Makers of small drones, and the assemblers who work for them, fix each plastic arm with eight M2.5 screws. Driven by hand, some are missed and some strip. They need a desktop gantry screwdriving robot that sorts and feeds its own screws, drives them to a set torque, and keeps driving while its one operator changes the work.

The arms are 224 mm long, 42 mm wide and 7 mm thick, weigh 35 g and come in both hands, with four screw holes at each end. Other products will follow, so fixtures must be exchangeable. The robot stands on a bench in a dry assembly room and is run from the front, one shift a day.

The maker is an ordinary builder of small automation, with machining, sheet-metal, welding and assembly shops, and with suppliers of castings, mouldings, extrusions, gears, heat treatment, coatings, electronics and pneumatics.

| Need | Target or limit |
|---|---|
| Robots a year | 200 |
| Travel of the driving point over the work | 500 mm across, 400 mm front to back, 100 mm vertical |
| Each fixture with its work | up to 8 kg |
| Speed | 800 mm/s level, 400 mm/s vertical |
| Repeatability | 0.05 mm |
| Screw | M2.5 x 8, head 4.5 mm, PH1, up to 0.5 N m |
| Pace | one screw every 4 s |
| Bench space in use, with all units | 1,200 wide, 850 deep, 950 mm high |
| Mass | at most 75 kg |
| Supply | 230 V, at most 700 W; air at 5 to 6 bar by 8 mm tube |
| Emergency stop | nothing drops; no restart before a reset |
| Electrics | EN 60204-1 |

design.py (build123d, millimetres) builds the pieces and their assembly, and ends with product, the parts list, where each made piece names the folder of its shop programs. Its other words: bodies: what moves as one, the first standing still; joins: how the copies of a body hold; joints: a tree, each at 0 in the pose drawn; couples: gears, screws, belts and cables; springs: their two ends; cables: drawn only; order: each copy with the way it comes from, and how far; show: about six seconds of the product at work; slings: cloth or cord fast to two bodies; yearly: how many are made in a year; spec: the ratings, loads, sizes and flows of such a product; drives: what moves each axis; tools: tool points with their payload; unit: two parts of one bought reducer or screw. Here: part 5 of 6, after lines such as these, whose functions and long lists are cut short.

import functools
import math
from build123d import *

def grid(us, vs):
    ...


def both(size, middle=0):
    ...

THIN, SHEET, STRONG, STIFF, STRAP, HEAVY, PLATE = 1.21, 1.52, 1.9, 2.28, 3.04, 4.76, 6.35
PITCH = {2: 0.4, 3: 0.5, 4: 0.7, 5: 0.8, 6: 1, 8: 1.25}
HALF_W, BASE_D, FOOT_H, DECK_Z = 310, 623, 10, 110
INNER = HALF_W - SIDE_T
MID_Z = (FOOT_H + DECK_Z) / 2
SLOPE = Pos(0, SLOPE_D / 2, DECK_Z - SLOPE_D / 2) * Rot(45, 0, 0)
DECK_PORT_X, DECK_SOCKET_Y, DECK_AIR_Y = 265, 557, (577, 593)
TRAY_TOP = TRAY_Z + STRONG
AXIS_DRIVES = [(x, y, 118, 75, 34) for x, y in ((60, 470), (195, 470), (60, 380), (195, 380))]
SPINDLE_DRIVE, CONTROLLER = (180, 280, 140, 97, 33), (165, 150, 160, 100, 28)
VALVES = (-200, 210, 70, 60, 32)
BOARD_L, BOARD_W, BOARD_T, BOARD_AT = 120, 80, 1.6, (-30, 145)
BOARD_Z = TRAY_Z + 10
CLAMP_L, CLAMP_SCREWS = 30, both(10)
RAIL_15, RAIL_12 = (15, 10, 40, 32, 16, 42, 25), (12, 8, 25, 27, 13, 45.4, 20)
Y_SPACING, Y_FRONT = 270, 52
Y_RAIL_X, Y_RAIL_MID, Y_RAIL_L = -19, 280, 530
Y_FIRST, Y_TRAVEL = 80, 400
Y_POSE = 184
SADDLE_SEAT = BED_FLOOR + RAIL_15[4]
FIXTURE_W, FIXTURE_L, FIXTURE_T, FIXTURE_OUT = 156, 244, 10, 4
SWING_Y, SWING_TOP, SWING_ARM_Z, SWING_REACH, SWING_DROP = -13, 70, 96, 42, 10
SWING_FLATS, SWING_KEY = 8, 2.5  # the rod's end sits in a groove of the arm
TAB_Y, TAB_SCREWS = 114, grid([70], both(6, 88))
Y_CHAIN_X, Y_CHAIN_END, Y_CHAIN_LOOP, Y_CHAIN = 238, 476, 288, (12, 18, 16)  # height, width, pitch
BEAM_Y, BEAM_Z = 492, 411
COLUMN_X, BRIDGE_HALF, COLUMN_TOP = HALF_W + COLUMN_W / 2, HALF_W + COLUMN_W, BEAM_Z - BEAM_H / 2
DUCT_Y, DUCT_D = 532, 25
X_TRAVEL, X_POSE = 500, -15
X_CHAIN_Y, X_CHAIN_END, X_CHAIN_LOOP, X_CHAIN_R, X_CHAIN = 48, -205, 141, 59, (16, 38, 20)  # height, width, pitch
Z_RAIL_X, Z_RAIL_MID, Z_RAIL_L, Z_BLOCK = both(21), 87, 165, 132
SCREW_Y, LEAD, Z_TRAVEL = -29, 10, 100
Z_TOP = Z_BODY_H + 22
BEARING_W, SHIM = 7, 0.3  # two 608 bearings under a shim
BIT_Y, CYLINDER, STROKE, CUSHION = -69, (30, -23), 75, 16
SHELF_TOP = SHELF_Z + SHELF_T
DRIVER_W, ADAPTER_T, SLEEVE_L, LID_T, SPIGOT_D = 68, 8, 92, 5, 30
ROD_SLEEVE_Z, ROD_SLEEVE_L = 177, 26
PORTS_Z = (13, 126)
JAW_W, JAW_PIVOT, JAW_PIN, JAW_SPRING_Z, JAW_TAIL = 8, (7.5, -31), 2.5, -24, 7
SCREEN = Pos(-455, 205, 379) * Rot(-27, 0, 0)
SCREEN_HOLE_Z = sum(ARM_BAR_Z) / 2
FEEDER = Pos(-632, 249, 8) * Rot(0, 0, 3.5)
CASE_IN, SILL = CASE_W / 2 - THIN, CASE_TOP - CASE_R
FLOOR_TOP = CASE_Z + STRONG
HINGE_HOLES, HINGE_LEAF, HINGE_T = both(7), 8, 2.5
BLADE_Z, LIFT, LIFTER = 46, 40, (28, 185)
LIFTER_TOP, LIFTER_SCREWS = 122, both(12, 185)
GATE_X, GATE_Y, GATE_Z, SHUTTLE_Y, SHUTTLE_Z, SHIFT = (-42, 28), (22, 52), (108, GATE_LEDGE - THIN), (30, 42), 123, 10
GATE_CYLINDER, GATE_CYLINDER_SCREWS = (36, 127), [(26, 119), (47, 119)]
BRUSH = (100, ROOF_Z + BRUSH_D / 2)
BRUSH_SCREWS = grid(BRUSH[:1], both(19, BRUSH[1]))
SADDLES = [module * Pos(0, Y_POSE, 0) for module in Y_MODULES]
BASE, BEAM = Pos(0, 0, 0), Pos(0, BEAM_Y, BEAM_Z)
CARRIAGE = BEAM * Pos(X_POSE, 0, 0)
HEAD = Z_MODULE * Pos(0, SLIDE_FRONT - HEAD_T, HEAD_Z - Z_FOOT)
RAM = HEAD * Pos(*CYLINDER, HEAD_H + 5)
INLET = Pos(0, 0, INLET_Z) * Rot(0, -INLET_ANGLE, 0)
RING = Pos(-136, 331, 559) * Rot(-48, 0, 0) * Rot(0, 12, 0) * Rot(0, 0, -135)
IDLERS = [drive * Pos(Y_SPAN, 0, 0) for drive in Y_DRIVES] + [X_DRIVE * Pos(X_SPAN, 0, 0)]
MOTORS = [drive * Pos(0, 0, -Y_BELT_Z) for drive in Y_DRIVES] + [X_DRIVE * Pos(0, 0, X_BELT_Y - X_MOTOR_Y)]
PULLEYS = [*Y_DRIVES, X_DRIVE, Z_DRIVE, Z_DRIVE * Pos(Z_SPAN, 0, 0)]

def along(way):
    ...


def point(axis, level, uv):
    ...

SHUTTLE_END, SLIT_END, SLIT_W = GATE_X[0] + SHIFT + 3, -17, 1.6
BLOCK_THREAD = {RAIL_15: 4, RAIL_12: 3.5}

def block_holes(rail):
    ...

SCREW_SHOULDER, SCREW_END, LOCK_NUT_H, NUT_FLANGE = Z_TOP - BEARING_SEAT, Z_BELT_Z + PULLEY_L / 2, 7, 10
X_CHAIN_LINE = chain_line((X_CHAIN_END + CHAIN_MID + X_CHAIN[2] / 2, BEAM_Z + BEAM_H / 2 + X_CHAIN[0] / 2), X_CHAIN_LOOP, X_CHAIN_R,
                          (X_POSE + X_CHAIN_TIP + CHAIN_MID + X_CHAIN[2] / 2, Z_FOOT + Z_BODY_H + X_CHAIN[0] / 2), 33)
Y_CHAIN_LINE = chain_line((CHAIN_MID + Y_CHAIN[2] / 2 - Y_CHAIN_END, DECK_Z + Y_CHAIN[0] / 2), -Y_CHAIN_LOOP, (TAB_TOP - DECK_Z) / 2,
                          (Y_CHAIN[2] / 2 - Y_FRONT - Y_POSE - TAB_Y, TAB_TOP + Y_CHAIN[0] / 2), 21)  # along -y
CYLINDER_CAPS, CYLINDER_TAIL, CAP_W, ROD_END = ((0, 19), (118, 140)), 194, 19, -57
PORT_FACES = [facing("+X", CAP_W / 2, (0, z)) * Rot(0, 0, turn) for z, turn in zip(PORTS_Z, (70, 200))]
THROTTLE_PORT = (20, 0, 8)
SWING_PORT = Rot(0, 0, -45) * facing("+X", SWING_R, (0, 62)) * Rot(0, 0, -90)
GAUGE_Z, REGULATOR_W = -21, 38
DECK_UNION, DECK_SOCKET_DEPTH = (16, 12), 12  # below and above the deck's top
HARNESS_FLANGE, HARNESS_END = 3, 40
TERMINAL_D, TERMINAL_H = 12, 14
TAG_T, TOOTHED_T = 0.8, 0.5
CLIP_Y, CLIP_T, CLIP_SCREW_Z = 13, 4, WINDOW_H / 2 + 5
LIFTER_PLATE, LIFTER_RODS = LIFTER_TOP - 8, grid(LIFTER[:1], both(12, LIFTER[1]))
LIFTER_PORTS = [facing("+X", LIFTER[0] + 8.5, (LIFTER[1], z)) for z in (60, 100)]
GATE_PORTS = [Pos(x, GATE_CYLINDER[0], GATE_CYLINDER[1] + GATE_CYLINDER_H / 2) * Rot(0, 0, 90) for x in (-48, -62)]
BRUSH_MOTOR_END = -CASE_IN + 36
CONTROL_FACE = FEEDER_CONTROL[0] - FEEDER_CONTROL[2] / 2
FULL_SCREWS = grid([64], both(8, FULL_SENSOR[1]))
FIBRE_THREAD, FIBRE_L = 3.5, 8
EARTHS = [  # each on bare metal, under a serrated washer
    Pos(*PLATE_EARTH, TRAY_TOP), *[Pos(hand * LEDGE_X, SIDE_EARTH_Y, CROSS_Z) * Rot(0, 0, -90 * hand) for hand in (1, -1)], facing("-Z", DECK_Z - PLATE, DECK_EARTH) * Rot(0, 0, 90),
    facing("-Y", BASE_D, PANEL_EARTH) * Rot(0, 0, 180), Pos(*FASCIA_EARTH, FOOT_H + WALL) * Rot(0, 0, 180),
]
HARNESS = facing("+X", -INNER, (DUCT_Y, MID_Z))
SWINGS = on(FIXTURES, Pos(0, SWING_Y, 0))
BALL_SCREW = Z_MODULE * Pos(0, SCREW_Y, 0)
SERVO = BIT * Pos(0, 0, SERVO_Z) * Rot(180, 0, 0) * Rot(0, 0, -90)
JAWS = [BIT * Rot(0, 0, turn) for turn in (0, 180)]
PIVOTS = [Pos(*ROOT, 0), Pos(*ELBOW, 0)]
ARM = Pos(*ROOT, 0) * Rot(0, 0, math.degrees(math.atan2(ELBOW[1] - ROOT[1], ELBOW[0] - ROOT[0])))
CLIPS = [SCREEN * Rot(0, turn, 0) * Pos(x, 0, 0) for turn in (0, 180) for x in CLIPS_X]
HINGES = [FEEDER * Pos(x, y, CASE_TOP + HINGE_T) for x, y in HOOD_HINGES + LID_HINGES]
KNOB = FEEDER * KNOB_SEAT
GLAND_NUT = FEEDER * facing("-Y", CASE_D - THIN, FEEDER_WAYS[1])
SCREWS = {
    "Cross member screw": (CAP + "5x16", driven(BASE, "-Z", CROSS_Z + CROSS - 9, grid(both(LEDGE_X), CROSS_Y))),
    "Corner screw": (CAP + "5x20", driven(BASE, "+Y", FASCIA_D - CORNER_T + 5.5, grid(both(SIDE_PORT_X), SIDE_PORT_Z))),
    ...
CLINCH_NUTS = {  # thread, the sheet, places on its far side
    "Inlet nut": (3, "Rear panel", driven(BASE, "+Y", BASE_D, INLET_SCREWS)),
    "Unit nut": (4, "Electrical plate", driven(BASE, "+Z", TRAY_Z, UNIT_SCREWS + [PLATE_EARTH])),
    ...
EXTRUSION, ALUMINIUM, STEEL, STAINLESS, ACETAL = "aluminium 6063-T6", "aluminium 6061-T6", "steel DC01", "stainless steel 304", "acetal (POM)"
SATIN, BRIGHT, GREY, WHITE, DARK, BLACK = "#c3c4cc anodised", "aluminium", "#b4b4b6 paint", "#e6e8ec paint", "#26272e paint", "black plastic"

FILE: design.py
MADE = [  # material, finish, {name: count}
    (EXTRUSION, SATIN, {"Left side": 1, "Right side": 1, "Fascia": 1, "Y bed": 2, "Y cover": 2, "Left column": 1, "Right column": 1, "Beam": 1, "X cover": 1, "Z body": 1, "Z cover": 1}),
    (EXTRUSION, "#4f9a32 anodised", {"Driver sleeve": 1}),
    (ALUMINIUM, GREY, {"Deck": 1}),
    (ALUMINIUM, SATIN, {"Left end block": 1, "Right end block": 1}),
    (ALUMINIUM, BRIGHT, {
        "Cross member": 3, "Left corner": 1, "Right corner": 1, "Idler fork": 3, "Y belt clamp": 2, "X belt clamp": 1, "Y stop block": 4, "Y saddle": 2, "Table": 2, "Clamp arm": 2,
        "X carriage": 1, "Z slide": 1, "Z foot": 1, "Z bearing block": 1, "Z motor plate": 1, "Chain bar": 1, "Head plate": 1, "Cylinder bracket": 1, "Driver runner": 1,
        "Driver shelf": 1, "Nose arm": 1, "Lifter blade": 1, "Gate stand": 1}),
    (ALUMINIUM, "#26272e anodised", {"Sub plate": 2, "Fixture plate": 2, "Short post": 16, "Long post": 8, "Driver adapter": 1, "Driver lid": 1}),
    (ACETAL, "#26272e plastic", {"Nest": 4}),
    (ACETAL, "white plastic", {"Left stop": 2, "Right stop": 2, "Side locator": 8, "End locator": 12}),
    (STAINLESS, "stainless steel", {
        "Fascia cap": 2, "Y end plate": 4, "Beam cap": 2, "Outlet plate": 1, "Z hood": 1, "Chain shelf": 1, "Push rod": 1, "Hose tube": 2,
        "Front bulkhead": 1, "Rear bulkhead": 1, "Hopper chute": 1, "Hopper weir": 1, "Return plate": 1, "Lifter strap": 1, "Hold-down": 1, "Wiper": 1, "Gate ledge": 1}),
    (STEEL, GREY, {"Rear panel": 1, "Screen box": 1, "Screen back": 1}),
    ("mild steel S235", GREY, {"Column yoke": 1, "Arm stop": 1, "Screen yoke": 1, "Arm bar": 2, "Pivot tube": 2}),
    (STEEL, WHITE, {"Feeder shell": 1, "Feeder left side": 1, "Feeder right side": 1, "Feeder floor": 1, "Hopper lid": 1, "Lid stop": 1}),
    (STEEL, DARK, {"Regulator bracket": 1, "Chain tab": 2}),
    ("galvanised steel DX51D", "zinc steel", {"Floor pan": 1, "Electrical plate": 1}),
    ("free-cutting steel 11SMnPb30", "zinc steel", {"Home flag": 3}),
    ("steel C45", "nickel", {"Chuck": 1, "Nose": 1, "Feeder track": 1, "Gate body": 1, "Gate shuttle": 1, "Gate cover": 1}),
    ("case-hardening steel 16MnCr5", "steel", {"Jaw": 2}),
    ("spring steel", "steel", {"Cushion spring": 1, "Jaw spring": 2}),
    ("acrylic", "clear", {"Feeder hood": 1}),
    ("FR4", "green", {"Interface board": 1}),
]

STANDARD = {  # name: count, standard
    "Fan nut": (4, "ISO4032 M4"), "Earth nut": (2, "ISO4032 M4"), "Z motor nut": (4, "ISO4032 M4"), "Feeder gland": (1, "GLAND M12"),
    "Stroke nut": (1, "ISO4032 M6"), "Rod nut": (1, "ISO4035 M6"), "Push rod nut": (1, "ISO10511 M4"), "Pivot nut": (2, "ISO7040 M6"), "Pivot washer": (2, "DIN137 M6"), "Stroke screw": (1, "ROD M6x60"),
    "Plate standoff": (6, "STANDOFF M4x8"), "Board standoff": (4, "STANDOFF M3x10"),
    "Fixture dowel": (4, "ISO2338 6x16"), "Jaw pin": (2, "ISO2338 2.5x14"),
    "Column dowel": (4, "ISO2338 5x10"), "Rear pin": (4, "ISO2338 4x16"), "Rail pin": (2, "ISO2338 3x10"), "Arm dowel": (2, "ISO2338 3x12"), "Shelf dowel": (2, "ISO2338 3x12"),
    "Floating bearing outer ring": (1, "BEARING 688"), "Floating bearing inner ring": (1, "BEARING 688"),
    "Fixed bearing outer ring": (2, "BEARING 608"), "Fixed bearing inner ring": (2, "BEARING 608"),
    **{name: (len(places), f"CLINCH M{d}") for name, (d, sheet, places) in CLINCH_NUTS.items()},
    **{name: (len(places), standard) for name, (standard, places) in SCREWS.items()},
}

GROUND, RUBBER = "ground steel", "black rubber"
BOUGHT = {  # what is ordered: {name: (count, material, finish, grams)}
    "rubber foot 20 x 10": {"Foot": (4, "rubber", RUBBER, 3)},
    "rubber foot 30 x 38": {"Feeder foot": (4, "rubber", RUBBER, 20)},
    "rubber grommet, hole 12, panel 3": {"Grommet": (4, "rubber", RUBBER, 0.7)},
    "rubber grommet, hole 20, panel 3": {"Wide grommet": (1, "rubber", RUBBER, 1.2)},
    "rubber grommet, hole 12, panel 1.2": {"Feeder grommet": (2, "rubber", RUBBER, 0.5)},
    "rubber grommet, hole 12, panel 1.5": {"Hopper grommet": (2, "rubber", RUBBER, 0.5)},
    "rubber grommet, hole 12, panel 4": {"Column grommet": (1, "rubber", RUBBER, 0.8)},
    "T-slot nut with a spring ball, slot 6, M5": {"Slot nut": (10, "steel", "zinc steel", 3)},
    "lit metal push button 19 mm, 24 V lamp, 2 changeovers": {"Push button": (5, "stainless steel", "chrome", 22), "Green button cap": (2, "PC", "#10d890 plastic", 1), "Red button cap": (3, "PC", "#f03848 plastic", 1)},
    "panel nut M19x1": {"Button nut": (5, "brass", "nickel", 3)},
    "emergency stop button 22 mm, 36 mm head, turn to release, 2 NC 24 V 5 A": {"Emergency stop": (1, "PA6", BLACK, 40), "Stop mushroom": (1, "PA6", "#b01c28 plastic", 12)},
    "panel nut M22x1": {"Stop nut": (1, "brass", "nickel", 5)},
    "lit rocker switch, cut-out 28.5 x 13, 2-pole, 16 A, 230 V": {"Mains switch": (1, "PA6", BLACK, 8), "Rocker": (1, "PC", "red plastic", 2)},
    "D-sub socket, 9 pins": {"Keypad socket": (1, "steel", "nickel", 7)},
    "D-sub plug, 9 pins, with angled hood": {"Keypad plug": (1, "ABS", BLACK, 20)},
    "jog keypad, 24 keys, 24 V 1 W": {"Keypad": (1, "ABS", "#3a3c46 plastic", 130)},
    "IEC C14 mains inlet with fuse T6.3 A, 230 V": {"Mains inlet": (1, "PA6", BLACK, 25)},
    "fan 60 x 15, 24 V 2 W": {"Fan": (1, "PBT", BLACK, 35)},
    "circular connector GX16, 6 pins, socket and plug": {"Feeder socket": (1, "zinc", "nickel", 30)},
    "panel nut M16x1": {"Socket nut": (1, "brass", "nickel", 3)},
    "bulkhead push-in union for 6 mm tube": {"Air bulkhead": (1, "brass", "nickel", 14)},
    "panel nut M10x1": {"Bulkhead nut": (1, "brass", "nickel", 3)},
    "bulkhead push-in union for 4 mm tube": {"Deck union": (4, "brass", "nickel", 8)},
    "panel nut M8x0.75": {"Union nut": (4, "brass", "nickel", 1)},
    "circular connector GX12, 4 pins, socket and plug": {"Fixture socket": (2, "zinc", "nickel", 18)},
    "panel nut M12x1": {"Fixture socket nut": (2, "brass", "nickel", 2)},
    "modular connector, keyed and latching: 3 contacts 25 A, 8 contacts 10 A, 42 signal contacts, 2 tubes 4 mm": {"Harness socket": (1, "PA6", BLACK, 45), "Harness plug": (1, "PA6", BLACK, 60)},
    "gland nut M12x1.5": {"Gland nut": (1, "brass", "nickel", 2.5)},
    "air pressure regulator, 0.5 to 8 bar, for 8 mm tube": {"Regulator": (1, "aluminium", DARK, 160)},
    "ring nut M26x1.5": {"Regulator nut": (1, "POM", "#d02850 plastic", 5)},
    "pressure gauge 40 mm, 10 bar, back entry M10x1": {"Gauge": (1, "steel", DARK, 55)},
    "enclosed power supply 48 V 500 W, 10.5 A": {"Motor supply": (1, "aluminium", BRIGHT, 900)},
    "enclosed power supply 24 V 150 W, 6.5 A": {"Logic supply": (1, "aluminium", BRIGHT, 480)},
    "closed-loop stepper driver 48 V, 7 A peak": {"Axis driver": (4, "aluminium", DARK, 280)},
    "servo driver 48 V, 20 A peak, with torque control": {"Spindle driver": (1, "aluminium", DARK, 420)},
    "four-axis motion controller 24 V 8 W": {"Controller": (1, "steel", DARK, 450)},
    "safety relay 24 V, two channels, monitored manual reset; a 24 V 6 A path that opens at once and a 48 V 20 A path that opens a fixed 0.3 s later, each of two force-guided contacts in series; 1 signal contact without delay": {"Stop relay": (1, "PA6", "yellow plastic", 210)},
    "mains filter 230 V 6 A": {"Mains filter": (1, "steel", "nickel", 130)},
    "terminal strip, 8 ways, 30 A, with a fuse in each branch": {"Terminal strip": (1, "PA6", "grey plastic", 80)},
    "manifold in two pressure zones with four 5/2 solenoid valves, 24 V 1.5 W each, spring return": {"Valve block": (2, "aluminium", BRIGHT, 260)},

    "ring terminal M4, 1.5 mm2": {"Earth tag": (6, "copper", "tin", 1)},
    "serrated lock washer DIN 6798 A, 4.3 x 8 x 0.5": {"Earth washer": (6, "spring steel", "zinc steel", 0.14)},
    "closed-loop stepper motor NEMA 23, 1.9 N m, 48 V 4 A, with encoder 1000 lines": {"Axis motor": (3, "steel", DARK, 1120), "Axis motor shaft": (3, "steel", GROUND, 28)},
    "closed-loop stepper motor NEMA 23, 1.2 N m, 48 V 4 A, with encoder and 24 V brake 1 N m": {"Z motor": (1, "steel", DARK, 1120), "Z motor shaft": (1, "steel", GROUND, 28)},
    "servo motor 60 mm, 48 V 200 W, 0.64 N m, 3000 rpm, with encoder": {"Spindle motor": (1, "steel", DARK, 850), "Spindle shaft": (1, "steel", GROUND, 96)},
    "timing pulley HTD 3M, 20 teeth, 15 mm belt, bore 8, two set screws": {"Pulley": (4, "aluminium", BRIGHT, 10)},
    "timing pulley HTD 3M, 20 teeth, 15 mm belt, bore 8, two set screws, without flanges": {"Plain pulley": (1, "aluminium", BRIGHT, 9)},
    "timing idler HTD 3M, 20 teeth, 15 mm belt, bore 11": {"Idler": (3, "aluminium", BRIGHT, 8)},
    "hardened and ground shaft 5 g6 x 26, chamfered": {"Idler pin": (3, "bearing steel", GROUND, 4)},
    "ball bearing 5 x 11 x 5 with an extended inner ring, 5.8 wide": {"Idler bearing outer ring": (6, "bearing steel", GROUND, 1.3), "Idler bearing inner ring": (6, "bearing steel", GROUND, 0.7)},
    "timing belt HTD 3M, 15 wide, 1026 long, steel cord": {"Y belt": (2, "rubber", RUBBER, 38)},
    "timing belt HTD 3M, 15 wide, 1200 long, steel cord": {"X belt": (1, "rubber", RUBBER, 45)},
    "timing belt HTD 3M, 15 wide, 186 long": {"Z belt": (1, "rubber", RUBBER, 7)},
    "flat inductive home switch, flush type, range 2 mm, 24 V, NPN": {"Home sensor": (3, "PBT", "#e07820 plastic", 4)},
    "end-sensing inductive home switch, 24 V, NPN": {"X home sensor": (1, "PBT", "#e07820 plastic", 4)},
    "polyurethane buffer 10 x 20, 90 Shore A, stud M4": {"Buffer": (4, "TPU", RUBBER, 2.5)},
    "polyurethane buffer 10 x 25, 90 Shore A, stud M4": {"X buffer": (2, "TPU", RUBBER, 3)},
    "polyurethane buffer 10 x 17, 90 Shore A, stud M4": {"Upper Z buffer": (2, "TPU", RUBBER, 2.2)},
    "polyurethane buffer 10 x 7, 90 Shore A, stud M4": {"Lower Z buffer": (2, "TPU", RUBBER, 1.3)},
    "rubber buffer 8 x 12, 80 Shore A, stud M4": {"Clamp pad": (4, "rubber", "white rubber", 1.5)},
    "profile rail and carriages, miniature 15, 530 long, 4.61 kN": {"Y rail": (2, "bearing steel", GROUND, 562), "Y rail block": (4, "bearing steel", GROUND, 59)},
    "profile rail and carriages, miniature 15, 620 long, 4.61 kN": {"X rail": (2, "bearing steel", GROUND, 657), "X rail block": (4, "bearing steel", GROUND, 59)},
    "profile rail and carriage, miniature 12, long, 165 long, 3.72 kN": {"Z rail": (2, "bearing steel", GROUND, 107), "Z rail block": (2, "bearing steel", GROUND, 54)},
    "profile rail and carriage, miniature 12, long, 175 long, 3.72 kN": {"Head rail": (1, "bearing steel", GROUND, 114), "Head rail block": (1, "bearing steel", GROUND, 54)},
    "ball screw 12 x 10, ends machined, with flanged nut": {"Ball screw": (1, "bearing steel", GROUND, 190), "Ball nut": (1, "bearing steel", GROUND, 130)},
    "shim ring 17 x 22, about 0.3, chosen to fit": {"Bearing shim": (1, "steel", "steel", 0.35)},
    "bearing lock nut M8x1, self-locking": {"Lock nut": (1, "steel", "blackened steel", 5)},
    "drag chain 16 x 38, 35 links": {"X drag chain": (1, "PA6", BLACK, 170)},
    "drag chain 12 x 18, 23 links": {"Y drag chain": (2, "PA6", BLACK, 45)},
    "swing clamp air cylinder 20, 90 degrees, 10 mm clamping stroke, 118 N at 5 bar": {"Swing cylinder": (2, "aluminium", DARK, 110), "Swing rod": (2, "steel", "chrome", 40)},
    "drone arm, the workpiece": {"Drone arm": (4, "PA6", "#303032 plastic", 35)},
    "round air cylinder 16 x 75, adjustable stroke, magnetic piston, 121 N at 6 bar": {"Ram cylinder": (1, "stainless steel", "stainless steel", 130), "Ram rod": (1, "stainless steel", "chrome", 40)},
    "round coupling nut M6 x 26": {"Coupling nut": (1, "stainless steel", "stainless steel", 7)},
    "heavy washer DIN 7349, 4.3 x 12 x 1.6": {"Push rod washer": (1, "steel", "zinc steel", 1.2)},
    "polyurethane screw feed hose 5 x 7": {"Feed hose": (1, "TPU", "clear", 6)},
    "cylinder nut M16x1.5": {"Cylinder nut": (1, "steel", "zinc steel", 6)},
    "one-way throttle M5, for 4 mm tube": {"Throttle": (2, "brass", "nickel", 9), "Clamp throttle": (2, "brass", "nickel", 9), "Feeder throttle": (5, "brass", "nickel", 9)},
    "reed switch 24 V": {"Reed switch": (2, "PBT", "light grey plastic", 1.5)},
    "band clip for a 16 mm cylinder": {"Switch band": (2, "stainless steel", "stainless steel", 0.65)},
    "in-line connector M8, 6 pins, plug and socket": {"Sensor connector": (1, "brass", "nickel", 10)},
    "ferrite sleeve 14 x 14": {"Ferrite sleeve": (1, "ferrite", BLACK, 7)},
    "cable gland M16 with bend relief": {"Spindle gland": (1, "PA6", BLACK, 14)},
    "screwdriver bit PH1, 4 mm round shank, 95 long": {"Bit": (1, "tool steel", "steel", 7)},
    "inductive ring sensor, bore 7, 24 V": {"Ring sensor": (1, "PBT", "#e0643c plastic", 35)},
    "touch panel 7 inch, 24 V 8 W": {"Touch panel": (1, "ABS", BLACK, 520), "Touch panel glass": (1, "glass", "#78aaf0 plastic", 40)},
    "panel clip M4": {"Panel clip": (4, "steel", "zinc steel", 4)},
    "touch display 3.5 inch, 24 V 2 W": {"Feeder display": (1, "ABS", "#146464 plastic", 60), "Feeder display glass": (1, "glass", "#383838 plastic", 10)},
    "hole plug 12 mm, domed": {"Hole plug": (2, "PA6", "white plastic", 0.5)},
    "small butt hinge 24 x 26, tapped M3": {"Fixed hinge leaf": (4, "stainless steel", "chrome", 7), "Moving hinge leaf": (4, "stainless steel", "chrome", 6)},
    "knob 13 mm, M3": {"Hood knob": (1, "bakelite", BLACK, 2)},
    "twin-rod air cylinder 10 x 40, 94 N at 6 bar": {"Lifter cylinder": (1, "aluminium", BRIGHT, 140), "Lifter rods": (1, "steel", "chrome", 45)},
    "compact air cylinder 12 x 10, 68 N at 6 bar": {"Gate cylinder": (1, "aluminium", BRIGHT, 45), "Gate rod": (1, "steel", "chrome", 8)},
    "linear vibrator 24 V 8 W": {"Vibrator": (1, "steel", "blackened steel", 620)},
    "gear motor 24 V 3 W, 60 rpm, 0.2 N m": {"Brush motor": (1, "steel", "zinc steel", 100), "Brush shaft": (1, "steel", GROUND, 22)},
    "roller brush 44 x 35, nylon, bore 6 with a flat": {"Brush": (1, "PA6", "#1c1c3c plastic", 20)},
    "feeder control unit 24 V 5 W": {"Feeder control": (1, "ABS", "white plastic", 420)},
    "fibre-optic amplifier 24 V": {"Full sensor": (1, "ABS", "#1478c8 plastic", 12)},
    "reflex fibre head M3, with its fibre": {"Fibre head": (1, "stainless steel", "stainless steel", 1)},
}


def thread(d, start, way, length, male=False, pitch=None):
    return {"male": male, "d": d, "pitch": pitch or PITCH[d], "from": list(start), "to": list(Vector(start) + along(way) * length)}


def tapped(way, level, points, d, depth, pitch=None):
    return [thread(d, point(way[1], level, uv), way, depth, pitch=pitch) for uv in points]


def bore(d, length, pitch=None, start=0):
    return tapped("+Z", start, [(0, 0)], d, length, pitch)


def stud(d, length, pitch=None, start=0):
    return [thread(d, (0, 0, start), "-Z", length, True, pitch)]


def air_ports(places):
    return [{**bore(5, 5)[0], "from": list(place.position), "to": list((place * Pos(0, 0, -5)).position)} for place in places]


THREADS = {
    "Deck union": stud(8, DECK_UNION[0], 0.75), "Union nut": bore(8, 3, 0.75), "Fixture socket": stud(12, DECK_SOCKET_DEPTH, 1), "Fixture socket nut": bore(12, 3, 1),
    "Slot nut": bore(5, 4, start=-4), "Push button": stud(19, 14, 1), "Button nut": bore(19, 3, 1), "Emergency stop": stud(22, 16, 1), "Stop nut": bore(22, 4, 1),
    "Feeder socket": stud(16, 12, 1), "Socket nut": bore(16, 3, 1), "Air bulkhead": stud(10, 16, 1), "Bulkhead nut": bore(10, 4, 1), "Gland nut": bore(12, 4, 1.5),
    "Regulator": stud(26, 12 + STRONG, 1.5, 12) + tapped("+X", -REGULATOR_W / 2, [(0, GAUGE_Z)], 10, 8, 1), "Regulator nut": bore(26, 9, 1.5), "Gauge": stud(10, 7, 1),
    **dict.fromkeys(("Pulley", "Plain pulley"), tapped("+X", 4, [(0, 0)], 4, 4.5) + tapped("+Y", 4, [(0, 0)], 4, 4.5)),
    **dict.fromkeys(("Buffer", "X buffer", "Upper Z buffer", "Lower Z buffer", "Clamp pad"), stud(4, 5)),
    **{name + " rail block": tapped("-Z", rail[4], block_holes(rail), 3, BLOCK_THREAD[rail]) for name, rail in (("Y", RAIL_15), ("X", RAIL_15), ("Z", RAIL_12), ("Head", RAIL_12))},
    "Ball screw": stud(8, 9, 1, Z_TOP - SHIM + 9), "Lock nut": bore(8, LOCK_NUT_H, 1), "Swing rod": tapped("-Z", SWING_ARM_Z + SWING_KEY, [(0, 0)], 5, 9 + SWING_KEY),
    "Swing cylinder": air_ports([SWING_PORT]), "Gate cylinder": air_ports(GATE_PORTS), "Clamp throttle": stud(5, 4), "Fibre head": stud(3, FIBRE_THREAD),
    "Ram cylinder": stud(16, 14, 1.5) + tapped("-Z", CYLINDER_TAIL, [(0, 0)], 6, 14) + tapped("-X", CAP_W / 2, grid([0], PORTS_Z), 5, 5),
    "Ram rod": stud(6, 16, start=ROD_END + 16), "Coupling nut": bore(6, ROD_SLEEVE_L), "Cylinder nut": bore(16, 6, 1.5), "Throttle": stud(5, 4), "Feeder throttle": stud(5, 4), "Spindle gland": stud(16, LID_T, 1.5),
    "Panel clip": tapped("+Y", CLIP_Y, [(0, CLIP_SCREW_Z)], 4, CLIP_T), "Hood knob": bore(3, 8),
    "Fixed hinge leaf": tapped("-Z", 0, grid(HINGE_HOLES, [HINGE_LEAF]), 3, HINGE_T), "Moving hinge leaf": tapped("-Z", 0, grid(HINGE_HOLES, [-HINGE_LEAF]), 3, HINGE_T),
    "Lifter cylinder": tapped("+Z", FLOOR_TOP, LIFTER_RODS, 4, 8) + air_ports(LIFTER_PORTS), "Lifter rods": tapped("-Z", LIFTER_TOP, LIFTER_RODS, 4, 8),
    "Gate rod": [thread(4, (SHUTTLE_END, *GATE_CYLINDER), "+X", 7, True)], "Brush motor": tapped("+X", -CASE_IN, BRUSH_SCREWS, 3, 3),
    "Feeder control": tapped("+X", CONTROL_FACE, FULL_SCREWS, 3, 7),
}
WORDS = {
    **dict.fromkeys(("Y belt", "X belt", "Z belt", "X drag chain", "Y drag chain", "Switch band", "Feed hose"), {"flexible": True}),
    "Drone arm": {"prop": True},
    **dict.fromkeys(("X cover screw", "Stroke screw", "Short post screw", "Long post screw", "Fixture screw"), {"finish": "blackened steel"}),
}

PIECES, COUNT = {}, {}
for material, finish, counts in MADE:
    for name, COUNT[name] in counts.items():
        PIECES[name] = {"folder": name.lower().replace(" ", "_").replace("-", "_"), "material": material, "finish": finish}
for name, (COUNT[name], standard) in STANDARD.items():
    PIECES[name] = {"bought": standard}
for article, parts in BOUGHT.items():
    for name, (COUNT[name], material, finish, grams) in parts.items():
        PIECES[name] = {"bought": article, "material": material, "finish": finish, "grams": grams, **({"threads": THREADS[name]} if name in THREADS else {})}
for name, words in WORDS.items():
    PIECES[name].update(words)


def copies(names, share=0, shares=1):
    """The copies of these pieces, or one of so many equal shares of them."""
    return [f"{name}-{k + 1}" for name in names.split(", ") for k in range(share * COUNT[name] // shares, (share + 1) * COUNT[name] // shares)]


def pairs(firsts, seconds, how):
    """Joins each copy of the first list to its own share of the second."""
    return [[first, seconds[k * len(seconds) // len(firsts)], how] for k, first in enumerate(firsts)]


# ======== Order of assembly

FAR = 900


def xyz(place, *offset):
    return [round(c, 3) + 0 for c in (place * Pos(*offset or (0, 0, 0))).position]


def heading(place, way="+Z"):
    return [round(c, 5) + 0 for c in (place * Pos(along(way))).position - place.position]


def put(pieces, way=None, frame=BASE):
    """One step: the copies come from that side."""
    pieces = copies(pieces) if isinstance(pieces, str) else pieces
    return [{"put": pieces, **({"from": heading(frame, way), "travel": FAR} if way else {})}]


def in_turn(pieces, way, frame=BASE):
    return [step for name in pieces.split(", ") for step in put(name, way, frame)]


def fasten(names, share=0, shares=1):
    """Steps for these screws, one for each side that they come from."""
    steps = []
    for name in names.split(", "):
        sides = {}
        for copy in copies(name, share, shares):
            sides.setdefault(tuple(heading(SCREWS[name][1][int(copy.rsplit("-")[-1]) - 1])), []).append(copy)
        steps += [{"put": group, "from": list(side), "travel": FAR} for side, group in sides.items()]
    return steps


def round_corner(copy, place, lift, way, frame=BASE):
    """It comes from that side, and goes the last bit along its own axis."""
    return [{"put": [copy], "path": [[lift * c for c in heading(place)], [FAR * c for c in heading(frame, way)]]}]


def clinched(name, way, frame=BASE):
    """Clinch nuts on a sheet's flanges."""
    return [step for copy, place in zip(copies(name), CLINCH_NUTS[name][2]) for step in round_corner(copy, place, 6, way, frame)]


def unit(name, steps, way, frame=BASE):
    """Built aside, then brought from that side."""
    return [{"group": name, "steps": steps}, *put(["@" + name], way, frame)]


def wound(pieces):
    return [{"put": pieces, "in_place": "wound"}]


def pulley(k, way, frame=BASE):
    """It comes with its second screw started, is set to height on a gauge, and is turned so that the key reaches each screw."""
    return unit(f"pulley {k + 1}", put([PULLEY_COPIES[k]]) + fasten("Pulley lock screw", k, 5), way, frame) + fasten("Pulley set screw", k, 5)


PULLEY_COPIES = copies("Pulley, Plain pulley")


def belt_drive(k):
    motor, idler = MOTORS[k], IDLERS[k]
    wheel = put([f"Idler-{k + 1}"])
    for n, way in ((2 * k + 1, "-Z"), (2 * k + 2, "+Z")):
        wheel += put([f"Idler bearing outer ring-{n}", f"Idler bearing inner ring-{n}"], way, idler)
    fork = put([f"Idler fork-{k + 1}"]) + unit(f"idler {k + 1}", wheel, "-X", idler) + put([f"Idler pin-{k + 1}"], "+Z", idler)
    return [
        *put(copies("Axis motor, Axis motor shaft", k, 3), "-Z", motor), *fasten("Motor screw", k, 3),
        *pulley(k, "+Z", motor), *unit(f"idler fork {k + 1}", fork, "+Z", idler),
    ]


def y_module(k):
    def its(names):
        return copies(names, k, 2)

    stops = [step for n, way in ((2 * k + 1, "+Y"), (2 * k + 2, "-Y")) for step in unit(f"stop block {n}", put([f"Y stop block-{n}"]) + put([f"Buffer-{n}"], way), "+Z")]
    module = [
        *put(its("Y bed")), *put(its("Y rail"), "+Z"), *fasten("Y rail screw", k, 2), *put(its("Y rail block"), "-Y"), *belt_drive(k),
        *put([f"Home sensor-{k + 1}"], "+Z"), *fasten("Sensor screw", k, 4), *stops, *fasten("Stop block screw, Y tension bolt", k, 2), *wound(its("Y belt")),
        *put(its("Y belt clamp"), "+Z"),
        *unit(f"saddle {k + 1}", put(its("Y saddle")) + put([f"Home flag-{k + 1}"], "-Z") + fasten("Y flag screw", k, 2), "+Z"), *fasten("Saddle screw, Y clamp screw", k, 2),
    ]
    return [
        *unit(f"Y module {k + 1}", module, "+Z"), *fasten("Bed screw", k, 2), *put(its("Y cover"), "+Z"),
        *put(its("Y end plate")[:1], "-Y"), *put(its("Y end plate")[1:], "+Y"), *fasten("End plate screw, Y cover screw", k, 2), *put(its("Table"), "+Z"), *fasten("Table screw", k, 2),
    ]


def fixture(k):
    def its(names):
        return copies(names, k, 2)

    clamp_arm = put(its("Clamp arm")) + put(its("Clamp pad"), "-Z")
    return [
        *unit(f"sub plate {k + 1}", put(its("Sub plate")) + put(its("Fixture dowel"), "+Z"), "+Z"), *fasten("Sub plate screw", k, 2),
        *put(its("Fixture plate"), "+Z"), *fasten("Fixture screw", k, 2), *put(its("Swing cylinder, Swing rod"), "+Z"), *fasten("Swing cylinder screw", k, 2),
        *put(its("Clamp throttle"), "+Z", SWING_PORT), *put(its("Chain tab"), "+Z"), *fasten("Tab screw", k, 2),
        *put(its("Short post, Long post"), "+Z"), *put(its("Nest"), "+Z"), *put(its("Rear pin"), "+Z"), *fasten("Short post screw, Long post screw", k, 2),
        *put(copies(("Left stop", "Right stop")[k]) + its("Side locator, End locator"), "+Z"), *fasten("Locator screw", k, 2),
        *unit(f"clamp arm {k + 1}", clamp_arm, "+Z"), *fasten("Clamp arm screw", k, 2), *put(its("Drone arm"), "+Z"),
    ]


def earth(k):
    return [step for name in ("Earth washer", "Earth tag") for step in put([f"{name}-{k + 1}"], "+Z", EARTHS[k])]


FASCIA_STEPS = [
    *put("Fascia"), *put("Push button, Green button cap, Red button cap", "+Z", SLOPE), *put("Emergency stop, Stop mushroom", "+Z", SLOPE), *put("Button nut, Stop nut", "-Z", SLOPE),
    *fasten("Earth bolt", 1, 2), *[step for copy in ("Earth washer-6", "Earth tag-6", "Earth nut-2") for step in round_corner(copy, EARTHS[5], 6, "+Y")],
]
REAR_STEPS = [
    *put("Rear panel"), *put("Inlet nut", "-Y"), *put("Mains inlet, Feeder socket, Air bulkhead", "+Y"), *put("Fan, Socket nut, Bulkhead nut", "-Y"), *fasten("Inlet screw, Fan screw"),
    *fasten("Earth bolt", 0, 2), *earth(4), *put(copies("Fan nut") + ["Earth nut-1"], "-Y"),
]
DECK_STEPS = [*put("Deck"), *put("Deck union, Fixture socket", "+Z"), *in_turn("Fixture socket nut, Union nut", "-Z"), *earth(3), *fasten("Earth screw", 3, 4)]
PLATE_STEPS = [
    *put("Electrical plate"), *put("Board standoff, Unit nut", "-Z"), *earth(0), *fasten("Earth screw", 0, 4),
    *put(copies("Motor supply, Logic supply, Axis driver, Spindle driver, Controller, Stop relay, Mains filter, Terminal strip, Interface board") + ["Valve block-1"], "+Z"),
    *fasten("Unit screw, Board screw"),
]
PAN_STEPS = [*put("Floor pan"), *put("Plate standoff", "-Z"), *unit("electrical plate", PLATE_STEPS, "+Z"), *fasten("Electrical plate screw")]
REGULATOR_STEPS = [*put("Regulator bracket", "-X"), *fasten("Regulator screw"), *put("Regulator", "-Z"), *put("Regulator nut", "+Z"), *put("Gauge", "-X")]
BEAM_STEPS = [
    *put("Beam"), *put(["Grommet-2"], "+Y"), *put(["Grommet-3"], "-Z"), *put("X rail", "-Y"), *fasten("X rail screw"), *put("X rail block", "-X"), *belt_drive(2), *put("X home sensor", "-Z"), *fasten("Sensor screw", 2, 4),
    *unit("left end block", put("Left end block") + put(["X buffer-1"], "+X"), "-X"), *unit("right end block", put("Right end block") + put(["X buffer-2"], "-X"), "+X"),
    *fasten("End block screw, X tension bolt"), *wound(["X belt-1"]),
    {**put("X belt clamp", "-Y")[0], "aside": {"X rail block-1": [-CLAMP_L, 0, 0], "X rail block-2": [CLAMP_L, 0, 0]}},
    *unit("carriage", put("X carriage") + put(["Home flag-3"], "+Y") + fasten("X flag screw"), "-Y"), *fasten("Carriage screw, X clamp screw"),
    *put("X cover", "-Y"), *fasten("X cover screw"),
]
Z_DRIVE_STEPS = [
    *put("Z motor plate"), *put("Z motor, Z motor shaft", "-Z"), *pulley(3, "+Z"), *fasten("Z motor screw"), *put("Z motor nut", "+Z"),
    *put("Chain bar", "-Z"), *fasten("Chain bar screw"), *put("Chain shelf", "-Z"), *fasten("Chain shelf screw"),
]
Z_STEPS = [
    *put("Z body", "-Y"), *fasten("Z body screw"), *put("Z rail", "-Y"), *fasten("Z rail screw"), *put("Z rail block", "+Z"), *put(["Home sensor-3"], "-Y"), *fasten("Sensor screw", 3, 4),
    *unit("Z slide", put("Z slide") + fasten("Z target screw"), "-Y"), *fasten("Z slide screw"),
    *unit("Z foot", put("Z foot") + put("Floating bearing outer ring, Floating bearing inner ring", "+Z") + put("Lower Z buffer", "+Z"), "-Z"), *fasten("Z foot screw"),
    *put("Ball screw, Ball nut", "+Z"), *fasten("Ball nut screw"),
    *unit("Z bearing block", put("Z bearing block") + put("Upper Z buffer", "-Z"), "+Z"), *fasten("Bearing block screw"),
    *[step for k in (0, 1) for step in put(copies("Fixed bearing outer ring, Fixed bearing inner ring", k, 2), "+Z")], *put("Bearing shim, Lock nut", "+Z"),
    *pulley(4, "+Z"), *unit("Z drive", Z_DRIVE_STEPS, "+Z"), *fasten("Motor plate screw"), *wound(["Z belt-1"]),
    *put("Z cover", "-Y"), *fasten("Z cover foot screw, Z cover screw"), *put("Z hood", "+Z"), *fasten("Z hood screw"),
]
SPINDLE_STEPS = [
    *put("Driver adapter"), *put("Spindle motor, Spindle shaft", "+Z"), *fasten("Servo screw"), *put("Chuck", "-Z"), *fasten("Chuck set screw"), *put("Bit", "-Z"), *fasten("Bit set screw"),
]
RAM_STEPS = [
    *put("Ram cylinder, Ram rod"), *put("Cylinder nut, Rod nut", "-Z"), *put("Throttle", "+X"), *in_turn("Stroke screw, Stroke nut", "+Z"),
    *wound(copies("Switch band")), *put("Reed switch", "+Y"),
]
NOSE_STEPS = [
    *put("Nose"), *put(["Hose tube-1"], "+Z", INLET),
    *[step for k, way in ((1, "+Y"), (2, "-Y")) for step in unit(f"jaw {k}", put([f"Jaw-{k}"]) + put([f"Jaw spring-{k}"], "-Y", JAWS[k - 1]), way)], *put("Jaw pin", "+X"),
]
HEAD_STEPS = [
    *unit("head plate", put("Head plate") + put("Rail pin", "-Y") + put("Arm dowel", "-Z"), "-Y"), *fasten("Head screw"), *put("Head rail", "-Y"), *fasten("Head rail screw"), *put("Head rail block", "+Z"),
    *unit("runner", put("Driver runner") + put("Shelf dowel", "-Z"), "-Y"), *fasten("Runner screw"),
    *put("Driver shelf", "-Z"), *fasten("Driver shelf screw"), *in_turn("Cushion spring, Push rod, Coupling nut", "+Z"), *in_turn("Push rod washer, Push rod nut", "-Z"),
    *put("Cylinder bracket", "-Y"), *fasten("Bracket screw"), *unit("ram", RAM_STEPS, "+Z"),
    *unit("spindle", SPINDLE_STEPS, "+Z"), *put("Driver sleeve", "+Z"), *fasten("Sleeve screw"), *put("Driver lid", "+Z"), *fasten("Driver lid screw"), *put("Spindle gland", "+Z"),
    *put("Nose arm", "-Z"), *fasten("Nose arm screw"), *unit("nose", NOSE_STEPS, "-Z"), *fasten("Nose pinch screw"),
]
BOX_STEPS = [
    *put("Screen box"), *put("Touch panel, Touch panel glass", "-Y", SCREEN),
    *[step for k, clip in enumerate(CLIPS) for step in round_corner(f"Panel clip-{k + 1}", clip, 6, "+Y", clip)], *fasten("Clip screw"),
]
SCREEN_STEPS = [
    *put("Column grommet", "-X"), *unit("column yoke", put("Column yoke") + put("Arm stop", "+Y"), "-X"), *fasten("Yoke screw"),
    *unit("arm", put(["Pivot tube-1"]) + put("Arm bar", "+X", ARM) + put(["Pivot tube-2"], "+X", ARM) + put("Pivot washer", "+Z"), "-X"), *fasten("Pivot bolt", 0, 2), *put(["Pivot nut-1"], "-Z"),
    *put("Screen yoke", "-Y"), *fasten("Pivot bolt", 1, 2), *put(["Pivot nut-2"], "-Z"),
    *unit("screen back", put("Screen back") + clinched("Screen box nut", "-Y", SCREEN), "-Y", SCREEN), *fasten("Screen yoke screw"),
    *unit("screen box", BOX_STEPS, "-Y", SCREEN), *fasten("Screen box screw"),
]
HOPPER_STEPS = [*put("Hopper chute"), *put("Return plate", "+Z"), *put("Front bulkhead", "-Y", FEEDER), *put("Rear bulkhead", "+Y", FEEDER), *put("Hopper weir", "+X", FEEDER),
                *put(["Hopper grommet-1"], "-Y", FEEDER), *put(["Hopper grommet-2"], "+Y", FEEDER)]
LIFTER_STEPS = [*put("Lifter strap"), *put("Lifter blade", "+Z"), *fasten("Blade screw")]
TRACK_STEPS = [*put("Feeder track"), *unit("hold-down", put("Hold-down") + put("Wiper", "-X", FEEDER), "+X", FEEDER), *fasten("Hold-down screw"), *put("Fibre head, Vibrator", "+X", FEEDER), *fasten("Track screw")]
GATE_STEPS = [
    *put("Gate body"), *put(["Hose tube-2"], "-Z"), *put("Gate stand", "-Z"), *fasten("Gate foot screw"), *put("Gate ledge", "+Z"),
    *unit("shuttle", put("Gate cylinder, Gate rod") + put("Gate shuttle", "+X", FEEDER), "-X", FEEDER), *fasten("Gate cylinder screw"),
    *put("Gate cover", "+Z"), *fasten("Gate cover screw"), *put(copies("Feeder throttle")[:3], "+Z"),
]
CASE_STEPS = [
    *put("Feeder shell"), *put("Feeder left side", "-X", FEEDER), *put("Feeder right side", "+X", FEEDER), *put("Lid stop", "-Z"), *put("Feeder grommet, Feeder gland", "+Y", FEEDER),
    *round_corner("Gland nut-1", GLAND_NUT, 12, "-Z"),
    *unit("brush", put("Brush motor, Brush shaft") + put("Brush", "+X", FEEDER), "-Z"), *fasten("Brush motor screw"),
    *put("Feeder display, Feeder display glass, Hole plug", "-Y", FEEDER),
    *unit("hood", put("Feeder hood") + put("Hood knob", "+Z", KNOB) + fasten("Knob screw") + put(copies("Fixed hinge leaf, Moving hinge leaf", 0, 2), "+Z") + fasten("Hood screw"), "+Z"),
    *unit("hopper lid", put("Hopper lid") + put(copies("Fixed hinge leaf, Moving hinge leaf", 1, 2), "+Z") + fasten("Hopper lid screw"), "+Z"), *fasten("Hinge screw"),
]
FEEDER_STEPS = [
    *put("Feeder floor"), *put("Feeder floor nut", "-Z"), *put("Feeder foot nut", "+Z"), *clinched("Feeder case nut", "+Z"),
    *put("Feeder foot", "-Z"), *fasten("Feeder foot screw"), *put("Lifter cylinder, Lifter rods", "+Z"), *fasten("Lifter screw"),
    *unit("feeder control", put("Feeder control") + put("Full sensor", "-X", FEEDER) + fasten("Full sensor screw"), "+Z"), *put(["Valve block-2"], "+Z"), *fasten("Feeder unit screw"),
    *put(copies("Feeder throttle")[3:], "+X", FEEDER),
    *unit("lifter", LIFTER_STEPS, "+Z"), *fasten("Strap screw"), *unit("hopper", HOPPER_STEPS, "+Z"), *fasten("Hopper screw"),
    *unit("track", TRACK_STEPS, "+Z"), *fasten("Vibrator screw"), *unit("gate", GATE_STEPS, "+Z"), *fasten("Stand screw"),
    *unit("feeder case", CASE_STEPS, "+Z"), *fasten("Feeder case screw"),
]
ORDER = [
    *put("Left side"), *put("Harness socket", "+X"), *fasten("Harness screw"),
    *put("Cross member", "+Z"), *unit("right side", put("Right side") + put("Wide grommet", "-X"), "+X"), *fasten("Cross member screw"), *put("Slot nut", "+Y"), *put(["Grommet-1"], "-X"), *put(["Grommet-4"], "+X"),
    *earth(1), *fasten("Earth screw", 1, 4), *earth(2), *fasten("Earth screw", 2, 4),
    *put(copies("Column dowel", 0, 2), "-X"), *put(copies("Column dowel", 1, 2), "+X"),
    *put("Left corner, Right corner", "-Y"), *fasten("Corner screw"), *unit("fascia", FASCIA_STEPS, "-Y"), *put(["Fascia cap-1"], "-X"), *put(["Fascia cap-2"], "+X"), *fasten("Fascia cap screw"),
    *put("Mains switch, Rocker", "+X"), *put("Keypad socket", "+X"), *fasten("Socket screw"), *unit("deck", DECK_STEPS, "+Z"),
    *y_module(0), *y_module(1), *fixture(0), *fixture(1), *put("Y drag chain", "+Z"), *fasten("Y chain screw, Tab chain screw"),
    *unit("floor", PAN_STEPS, "-Z"), *fasten("Pan screw"), *put("Foot", "-Z"), *fasten("Foot screw"),
    *put("Left column", "-X"), *put("Right column", "+X"), *fasten("Column screw"), *REGULATOR_STEPS,
    *unit("bridge", BEAM_STEPS + Z_STEPS + HEAD_STEPS, "+Z"), *fasten("Bridge screw"), *put("Beam cap, Outlet plate", "+Z"), *fasten("Beam cap screw"),
    *put("X drag chain", "+Y"), *fasten("X chain screw, Shelf chain screw"), *SCREEN_STEPS, *put("Feed hose", "+Z", INLET), *put("Ring sensor", "+Z", RING), *put("Sensor connector", "-Y"),
    # the electrical plate was wired on the bench; the bridge's leads end in one socket, and its plug goes on through the open back
    *round_corner("Harness plug-1", HARNESS, 14, "+Y"), *unit("rear panel", REAR_STEPS, "+Y"), *fasten("Rear panel screw"),
    *put("Keypad plug, Keypad, Ferrite sleeve", "+X"), *unit("feeder", FEEDER_STEPS, "-X"),
]


# ======== Bodies and joints

SIDES = ("left", "right")
BELT_AXES = ("left table", "right table", "x")
BODIES = {"frame": []}
for k, name in enumerate(SIDES):
    BODIES[name + " table"] = copies(
        "Y rail block, Y saddle, Y belt clamp, Saddle screw, Y clamp screw, Y flag screw, Table, Table screw, Sub plate, Sub plate screw, Fixture dowel, Fixture plate, Fixture screw, "
        "Short post, Long post, Short post screw, Long post screw, Nest, Rear pin, Side locator, End locator, Locator screw, Drone arm, Swing cylinder, Swing cylinder screw, Clamp throttle, "
        "Chain tab, Tab screw, Tab chain screw", k, 2) + copies(name.title() + " stop") + [f"Home flag-{k + 1}"]
    BODIES[name + " clamp"] = copies("Swing rod, Clamp arm, Clamp pad, Clamp arm screw", k, 2)
for k, name in enumerate(BELT_AXES):
    BODIES[name + " rotor"] = copies("Axis motor shaft", k, 3) + [PULLEY_COPIES[k]] + copies("Pulley set screw, Pulley lock screw", k, 5)
    BODIES[name + " idler"] = copies("Idler, Idler bearing outer ring", k, 3)
BODIES.update({
    "carriage": ["Home flag-3", "Home sensor-3", "Sensor screw-4"] + copies(
        "X rail block, X carriage, X belt clamp, Carriage screw, X clamp screw, X flag screw, Z body, Z body screw, Z rail, Z rail screw, Z foot, Z foot screw, Z cover, Z cover screw, "
        "Z cover foot screw, Z bearing block, Bearing block screw, Floating bearing outer ring, Fixed bearing outer ring, Bearing shim, Lower Z buffer, Upper Z buffer, Z motor plate, Motor plate screw, "
        "Z motor, Z motor screw, Z motor nut, Z belt, Chain bar, Chain bar screw, Chain shelf, Chain shelf screw, Shelf chain screw, Z hood, Z hood screw"),
    "z rotor": ["Z motor shaft-1", "Pulley-4", "Pulley set screw-4", "Pulley lock screw-4"],
    "ball screw": ["Pulley set screw-5", "Pulley lock screw-5"] + copies("Plain pulley, Ball screw, Lock nut, Floating bearing inner ring, Fixed bearing inner ring"),
    "head": ["Hose tube-1"] + copies(
        "Z slide, Z rail block, Z slide screw, Z target screw, Ball nut, Ball nut screw, Head plate, Rail pin, Arm dowel, Head screw, Head rail, Head rail screw, Cylinder bracket, Bracket screw, Ram cylinder, Cylinder nut, "
        "Stroke screw, Stroke nut, Throttle, Reed switch, Switch band, Sensor connector, Nose arm, Nose arm screw, Nose, Nose pinch screw, Jaw pin, Jaw spring, Feed hose, Ring sensor"),
    "ram": copies("Ram rod, Rod nut, Coupling nut, Push rod, Push rod washer, Push rod nut, Cushion spring"),
    "driver": copies(
        "Head rail block, Driver runner, Runner screw, Shelf dowel, Driver shelf, Driver shelf screw, Driver adapter, Spindle motor, Servo screw, Driver sleeve, Sleeve screw, Driver lid, "
        "Driver lid screw, Spindle gland"),
    "spindle": copies("Spindle shaft, Chuck, Chuck set screw, Bit, Bit set screw"),
    "screen arm": copies("Pivot tube, Arm bar"),
    "screen": copies("Pivot bolt, Pivot nut, Pivot washer", 1, 2) + copies(
        "Screen yoke, Screen yoke screw, Screen back, Screen box nut, Screen box, Screen box screw, Touch panel, Touch panel glass, Panel clip, Clip screw"),
    "rear jaw": ["Jaw-1"], "front jaw": ["Jaw-2"],
    "hood": copies("Feeder hood, Hood knob, Knob screw, Hood screw") + copies("Moving hinge leaf", 0, 2),
    "hopper lid": copies("Hopper lid, Hopper lid screw") + copies("Moving hinge leaf", 1, 2),
    "lifter": copies("Lifter rods, Lifter strap, Lifter blade, Strap screw, Blade screw"),
    "shuttle": copies("Gate rod, Gate shuttle"),
    "brush": copies("Brush shaft, Brush"),
})


def joint(name, kind, on_body, moves, place, way, travel=None, **words):
    return {"name": name, "type": kind, "on": on_body, "moves": moves, "at": xyz(place), "axis": heading(place, way), **({"range": travel} if travel else {}), **words}


JAW_OPEN, HINGE_OPEN = 11, 174
JOINTS = [
    *[joint(name + " table", "slide", "frame", name + " table", saddle * Pos(Y_RAIL_X, 0, SADDLE_SEAT), "+Y", [Y_FIRST - Y_POSE, Y_FIRST + Y_TRAVEL - Y_POSE]) for name, saddle in zip(SIDES, SADDLES)],
    joint("x", "slide", "frame", "carriage", CARRIAGE, "+X", list(both(X_TRAVEL / 2, -X_POSE))),
    joint("z", "slide", "carriage", "head", BALL_SCREW * Pos(0, 0, Z_BLOCK), "-Z", [0, Z_TRAVEL]),
    joint("stroke", "slide", "head", "ram", RAM, "-Z", [0, STROKE]),
    joint("cushion", "slide", "ram", "driver", HEAD * Pos(*CYLINDER, SHELF_TOP), "+Z", [0, CUSHION]),
    joint("spindle", "hinge", "driver", "spindle", SERVO, "+Z"),
    *[joint(name + " rotor", "hinge", "frame", name + " rotor", place, "+Z") for name, place in zip(BELT_AXES, PULLEYS)],
    *[joint(name + " idler", "hinge", "frame", name + " idler", place, "+Z") for name, place in zip(BELT_AXES, IDLERS)],
    joint("ball screw", "hinge", "carriage", "ball screw", PULLEYS[4], "+Z"),
    joint("z rotor", "hinge", "carriage", "z rotor", PULLEYS[3], "+Z"),
    *[joint(name, "hinge", "head", name, jaw * Pos(0, *JAW_PIVOT), "+X", [0, JAW_OPEN]) for name, jaw in zip(("rear jaw", "front jaw"), JAWS)],
    # the clamp's cam first swings the arm over the work, and then lets the piston pull it straight down
    *[joint(name + " clamp", "turn-slide", name + " table", name + " clamp", swing * Pos(0, 0, SWING_TOP), "-Z", {"turn": [0, 90], "slide": [0, SWING_DROP]}) for name, swing in zip(SIDES, SWINGS)],
    joint("screen arm", "hinge", "frame", "screen arm", PIVOTS[0] * Pos(0, 0, SCREEN_HOLE_Z), "+Z", [-80, 44], holds_by=["Pivot washer-1", "Pivot tube-1"]),
    joint("screen", "hinge", "screen arm", "screen", PIVOTS[1] * Pos(0, 0, SCREEN_HOLE_Z), "+Z", [-124.5, 72.5], holds_by=["Pivot washer-2", "Pivot tube-2"]),
    joint("hood", "hinge", "frame", "hood", HINGES[0], "-X", [0, HINGE_OPEN], holds_by="hand"),
    joint("hopper lid", "hinge", "frame", "hopper lid", HINGES[2], "-X", [0, HINGE_OPEN], holds_by="hand"),
    joint("lifter", "slide", "frame", "lifter", FEEDER * Pos(*LIFTER, LIFTER_PLATE), "+Z", [0, LIFT]),
    joint("shuttle", "slide", "frame", "shuttle", FEEDER * Pos(GATE_X[0], *GATE_CYLINDER), "-X", [0, SHIFT]),
    joint("brush", "hinge", "frame", "brush", FEEDER * Pos(BRUSH_MOTOR_END, *BRUSH), "+X"),
]
JOINS = [
    *pairs(copies("Plate standoff"), ["Floor pan-1"], "press"), *pairs(copies("Board standoff"), ["Electrical plate-1"], "press"),
    *[[nut, sheet + "-1", "press"] for name, (d, sheet, places) in CLINCH_NUTS.items() for nut in copies(name)],
    *pairs(copies("Idler pin"), copies("Idler fork"), "press"), *pairs(copies("Idler bearing outer ring"), copies("Idler"), "press"),
    *pairs(copies("Fixture dowel"), copies("Sub plate"), "press"),
    *pairs(copies("Column dowel"), copies("Left side, Right side"), "press"), *pairs(copies("Rear pin"), copies("Nest"), "press"),
    *pairs(copies("Rail pin, Arm dowel"), ["Head plate-1"], "press"), *pairs(copies("Shelf dowel"), ["Driver runner-1"], "press"),
    ["Floating bearing outer ring-1", "Z foot-1", "press"], ["Floating bearing inner ring-1", "Ball screw-1", "press"],  # the screw's end is a push fit that can creep along
    *pairs(copies("Drone arm"), copies("Nest"), "rests"), *pairs(copies("Jaw pin"), ["Nose-1"], "press"),
    *pairs(copies("Switch band"), ["Ram cylinder-1"], "clamp"), *pairs(copies("Switch band"), copies("Reed switch"), "clamp"),
    ["Nose-1", "Nose arm-1", "clamp"], ["Touch panel glass-1", "Touch panel-1", "glue"], ["Brush-1", "Brush shaft-1", "press"],
    ["Hose tube-1", "Nose-1", "glue"], ["Hose tube-2", "Gate body-1", "glue"],  # retaining compound, after plating
    ["Feed hose-1", "Hose tube-1", "press"],
    ["Ring sensor-1", "Feed hose-1", "press"],  # pushed along the hose by hand and held by the hose's give
    ["Keypad plug-1", "Keypad socket-1", "press"],
    *pairs(copies("Grommet"), ["Left side-1", "Beam-1", "Beam-1", "Left side-1"], "snap"), *pairs(copies("Hopper grommet"), copies("Front bulkhead, Rear bulkhead"), "snap"),
    ["Column grommet-1", "Left column-1", "snap"], *pairs(copies("Wide grommet"), ["Right side-1"], "snap"), *pairs(copies("Feeder grommet"), ["Feeder shell-1"], "snap"),
    ["Mains switch-1", "Right side-1", "snap"], ["Keypad-1", "Deck-1", "rests"],
    *[[bar, tube, "weld"] for bar in copies("Arm bar") for tube in copies("Pivot tube")], ["Arm stop-1", "Column yoke-1", "weld"],
    *pairs(copies("Feeder left side, Feeder right side, Lid stop"), ["Feeder shell-1"], "weld"), *pairs(copies("Feeder display, Hole plug"), ["Feeder shell-1"], "snap"),
    *[[wall, end, "weld"] for wall in copies("Hopper chute, Hopper weir") for end in copies("Front bulkhead, Rear bulkhead")],
    ["Return plate-1", "Hopper weir-1", "weld"], ["Return plate-1", "Hopper chute-1", "weld"], ["Wiper-1", "Hold-down-1", "weld"],
]
BELT_CLAMPS, BELTS = copies("Y belt clamp, X belt clamp"), copies("Y belt, X belt")

# ======== Cables and tubes

def laid(body, d, corners, frame=BASE):
    """Points along straight runs whose corners are bent to 3.3 diameters."""
    corners = [(frame * Pos(*corner)).position for corner in corners]
    ways = [(b - a).normalized() for a, b in zip(corners, corners[1:])]
    points = [(corners[0], ways[0])]
    for corner, a, b in zip(corners[1:], ways, ways[1:]):
        reach = 3.3 * d * math.tan(math.radians(a.get_angle(b)) / 2)
        points += [(corner - a * reach, a), (corner + b * reach, b)]
    points.append((corners[-1], ways[-1]))
    points = [p for p, before in zip(points, [None] + points) if not before or (p[0] - before[0]).dot(p[1]) > 0.5]
    return [[body, [round(c, 1) + 0 for c in at], [round(c, 3) + 0 for c in way]] for at, way in points]


def hung(body, points):
    """Points along a free curve; the first and the last only lead it."""
    points = [Vector(*p) for p in points]
    return [[body, list(at), [round(c, 3) + 0 for c in ((after - at).normalized() + (at - before).normalized()).normalized()]] for before, at, after in zip(points, points[1:], points[2:])]


def reverse(points):
    return [[body, at, [-c + 0 for c in way]] for body, at, way in points[::-1]]


def cable(d, finish, *runs):
    return {"d": d, "finish": finish, "through": [p for run in runs for p in run]}


LEVEL = 66

BLACK_LEAD, GREY_LEAD, RED_LEAD, BLUE_LEAD, BROWN_LEAD, EARTH_LEAD, TUBE = (colour + " rubber" for colour in ("black", "grey", "red", "blue", "brown", "green", "#e4e0cc"))


def terminal(unit, k, level=LEVEL):
    """From a unit's terminal up to the level at which the wiring runs."""
    x, y = unit[0] - unit[2] / 2 + 8.5 + 9 * k, unit[1] - unit[3] / 2 + TERMINAL_D / 2
    return [(x, y, TRAY_TOP + TERMINAL_H), (x, y, level)]


BOARD_PLUGS = {"supply": (-44, 28), "valves": (-8, 28), "outputs": (34, 28), "controller": (46, 0), "sensors": (-24, -28), "buttons": (24, -28)}


def board_plug(name, shift=0, level=LEVEL):
    x, y = BOARD_AT[0] + BOARD_PLUGS[name][0] + shift, BOARD_AT[1] + BOARD_PLUGS[name][1]
    return [(x, y, BOARD_Z + BOARD_T), (x, y, level)]


def wire(d, finish, start, end, *via):
    return cable(d, finish, laid("frame", d, [*start, *via, *end[::-1]]))


BRIDGE_LEADS = {  # diameter, finish, where it starts, and its lane across and along the column's duct; across: -1 is the outer lane
    "X motor": (6, BLACK_LEAD, terminal(AXIS_DRIVES[2], 3), -1, 1), "X home": (3, GREY_LEAD, board_plug("sensors", -2, 74), 1, 1),
    "Z motor": (6, BLACK_LEAD, terminal(AXIS_DRIVES[3], 3), -1, -1), "Z home": (3, GREY_LEAD, board_plug("sensors", 3, 74), 1, -1),
    "spindle": (7, BLACK_LEAD, terminal(SPINDLE_DRIVE, 4), -1, 0), "head sensors": (3, GREY_LEAD, board_plug("sensors", 8, 74), 1, 0),
    "ram up": (4, TUBE, terminal(VALVES, 0), 0, -1), "ram down": (4, TUBE, terminal(VALVES, 1), 0, 0), "screen": (5, BLACK_LEAD, terminal(CONTROLLER, 2, 72), 0, 1),
}


def to_harness_plug(d, finish, start, across, along_y):
    y, z = DUCT_Y + 6.5 * along_y, MID_Z + 6 * across
    return wire(d, finish, start, [(HARNESS_END - INNER, y, z), (-228, y, z)], (-190, y, start[-1][2]))


def up_the_column(lead):
    """From the harness socket through the left side and up the column's duct into the beam."""
    across, along_y = BRIDGE_LEADS[lead][3:]
    x, y = -COLUMN_X - 1.5 + 5.5 * across, DUCT_Y + 6.5 * along_y
    return [(-INNER, y, MID_Z + 6 * across), (x, y, MID_Z + 6 * across), (x, y, BEAM_Z - 7 * across)]


def in_chain(line, moving, place, lift=0):
    """Along a drag chain; its far half goes with the moving body."""
    far = max(range(len(line)), key=lambda k: line[k][0])
    points = []
    for k in sorted({0, len(line) - 1, *range(far - 6, far + 7, 2)}):
        a, b = line[max(k - 1, 0)], line[min(k + 1, len(line) - 1)]
        way = Vector(b[0] - a[0], 0, b[1] - a[1]).normalized() if 0 < k < len(line) - 1 else Vector(1 if k == 0 else -1, 0, 0)
        at = Vector(line[k][0] - lift * way.Z, 0, line[k][1] + lift * way.X)
        points.append(["frame" if k <= far else moving, [round(c, 1) + 0 for c in (place * Pos(at)).position], [round(c, 3) + 0 for c in (place * Pos(way)).position - place.position]])
    return points


CHAIN_Y, CHAIN_LOW, CHAIN_HIGH = BEAM_Y + X_CHAIN_Y, X_CHAIN_LINE[0][1], X_CHAIN_LINE[-1][1]
CHAIN_OUT = X_CHAIN_LINE[-1][0] - X_CHAIN[2]


def to_carriage(lead, lane, lift=0):
    """Up the column, out of the beam and through the drag chain."""
    d, finish, start, across, along_y = BRIDGE_LEADS[lead]
    column = up_the_column(lead)
    y, z = column[-1][1:]
    out = [(-279 + 8 * across, y, z + 12), (-245 + 8 * across, y - 0.5 * along_y, CHAIN_LOW + lift), (X_CHAIN_END - 6, CHAIN_Y + lane, CHAIN_LOW + lift)]
    return laid("frame", d, column + out) + in_chain(X_CHAIN_LINE, "carriage", Pos(0, CHAIN_Y + lane, 0), lift)


def ram_tube(k, lane, arch):
    port = RAM * PORT_FACES[k]
    mouth = [xyz(port, x, *THROTTLE_PORT[1:]) for x in (THROTTLE_PORT[0] + 20, THROTTLE_PORT[0], 9, 0)]
    return cable(4, TUBE, to_carriage(("ram up", "ram down")[k], lane, 3 - 6 * k), hung("carriage", [(0, CHAIN_Y, CHAIN_HIGH), (-57, CHAIN_Y - 8, CHAIN_HIGH + 3), (-60, 470, 556), arch[0]]),
                 hung("head", [(-60, 470, 556), *arch, mouth[1]]), hung("head", mouth))


def clamp_tube(k, lane):
    hand, body = 2 * k - 1, SIDES[k] + " table"
    x, middle, rear, z = hand * Y_CHAIN_X + lane, hand * (Y_SPACING / 2 + FIXTURE_OUT), Y_FRONT + Y_POSE + TAB_Y + 28 + hand * lane, Y_CHAIN_LINE[-1][1]
    union, low = (hand * DECK_PORT_X, DECK_AIR_Y[hand * lane < 0]), Y_CHAIN_LINE[0][1]
    start = [(*union, DECK_Z + DECK_UNION[1]), (*union, 142), (x, union[1] - 14, 142), (x, 515, low), (x, Y_CHAIN_END + 4, low)]
    port = (SWINGS[k] * SWING_PORT * Pos(9, *THROTTLE_PORT[1:])).position
    if hand * lane < 0:  # to the lower port, at the cylinder's back
        end = [(middle - 4, rear, z), (middle - 4, Y_FRONT + Y_POSE + SWING_Y + 13.5, z + 14)]
    else:
        end = [(middle + 9, rear, z), (middle + 9, rear - 120, z), (port.X + 1.5, port.Y + 40, z - 3), (port.X, port.Y, z - 3), tuple(port)]
    end = [(x, Y_FRONT + Y_POSE + TAB_Y + 4, z), (x, rear, z), *end]
    return cable(4, BLACK_LEAD, laid("frame", 4, start), in_chain(Y_CHAIN_LINE, body, Pos(x, 0, 0) * Rot(0, 0, -90)), laid(body, 4, end))


def earth_tag(k, run):
    return [xyz(EARTHS[k], 0, -15 - length, TOOTHED_T + 2) for length in (0, run)]


def in_feeder(d, finish, *corners):
    return cable(d, finish, laid("frame", d, corners, FEEDER))


def throttle_mouth(port, run):
    """Toward a throttle in the feeder from so far away, and into it."""
    return [xyz(port, x, *THROTTLE_PORT[1:]) for x in (THROTTLE_PORT[0] + run, 9)]
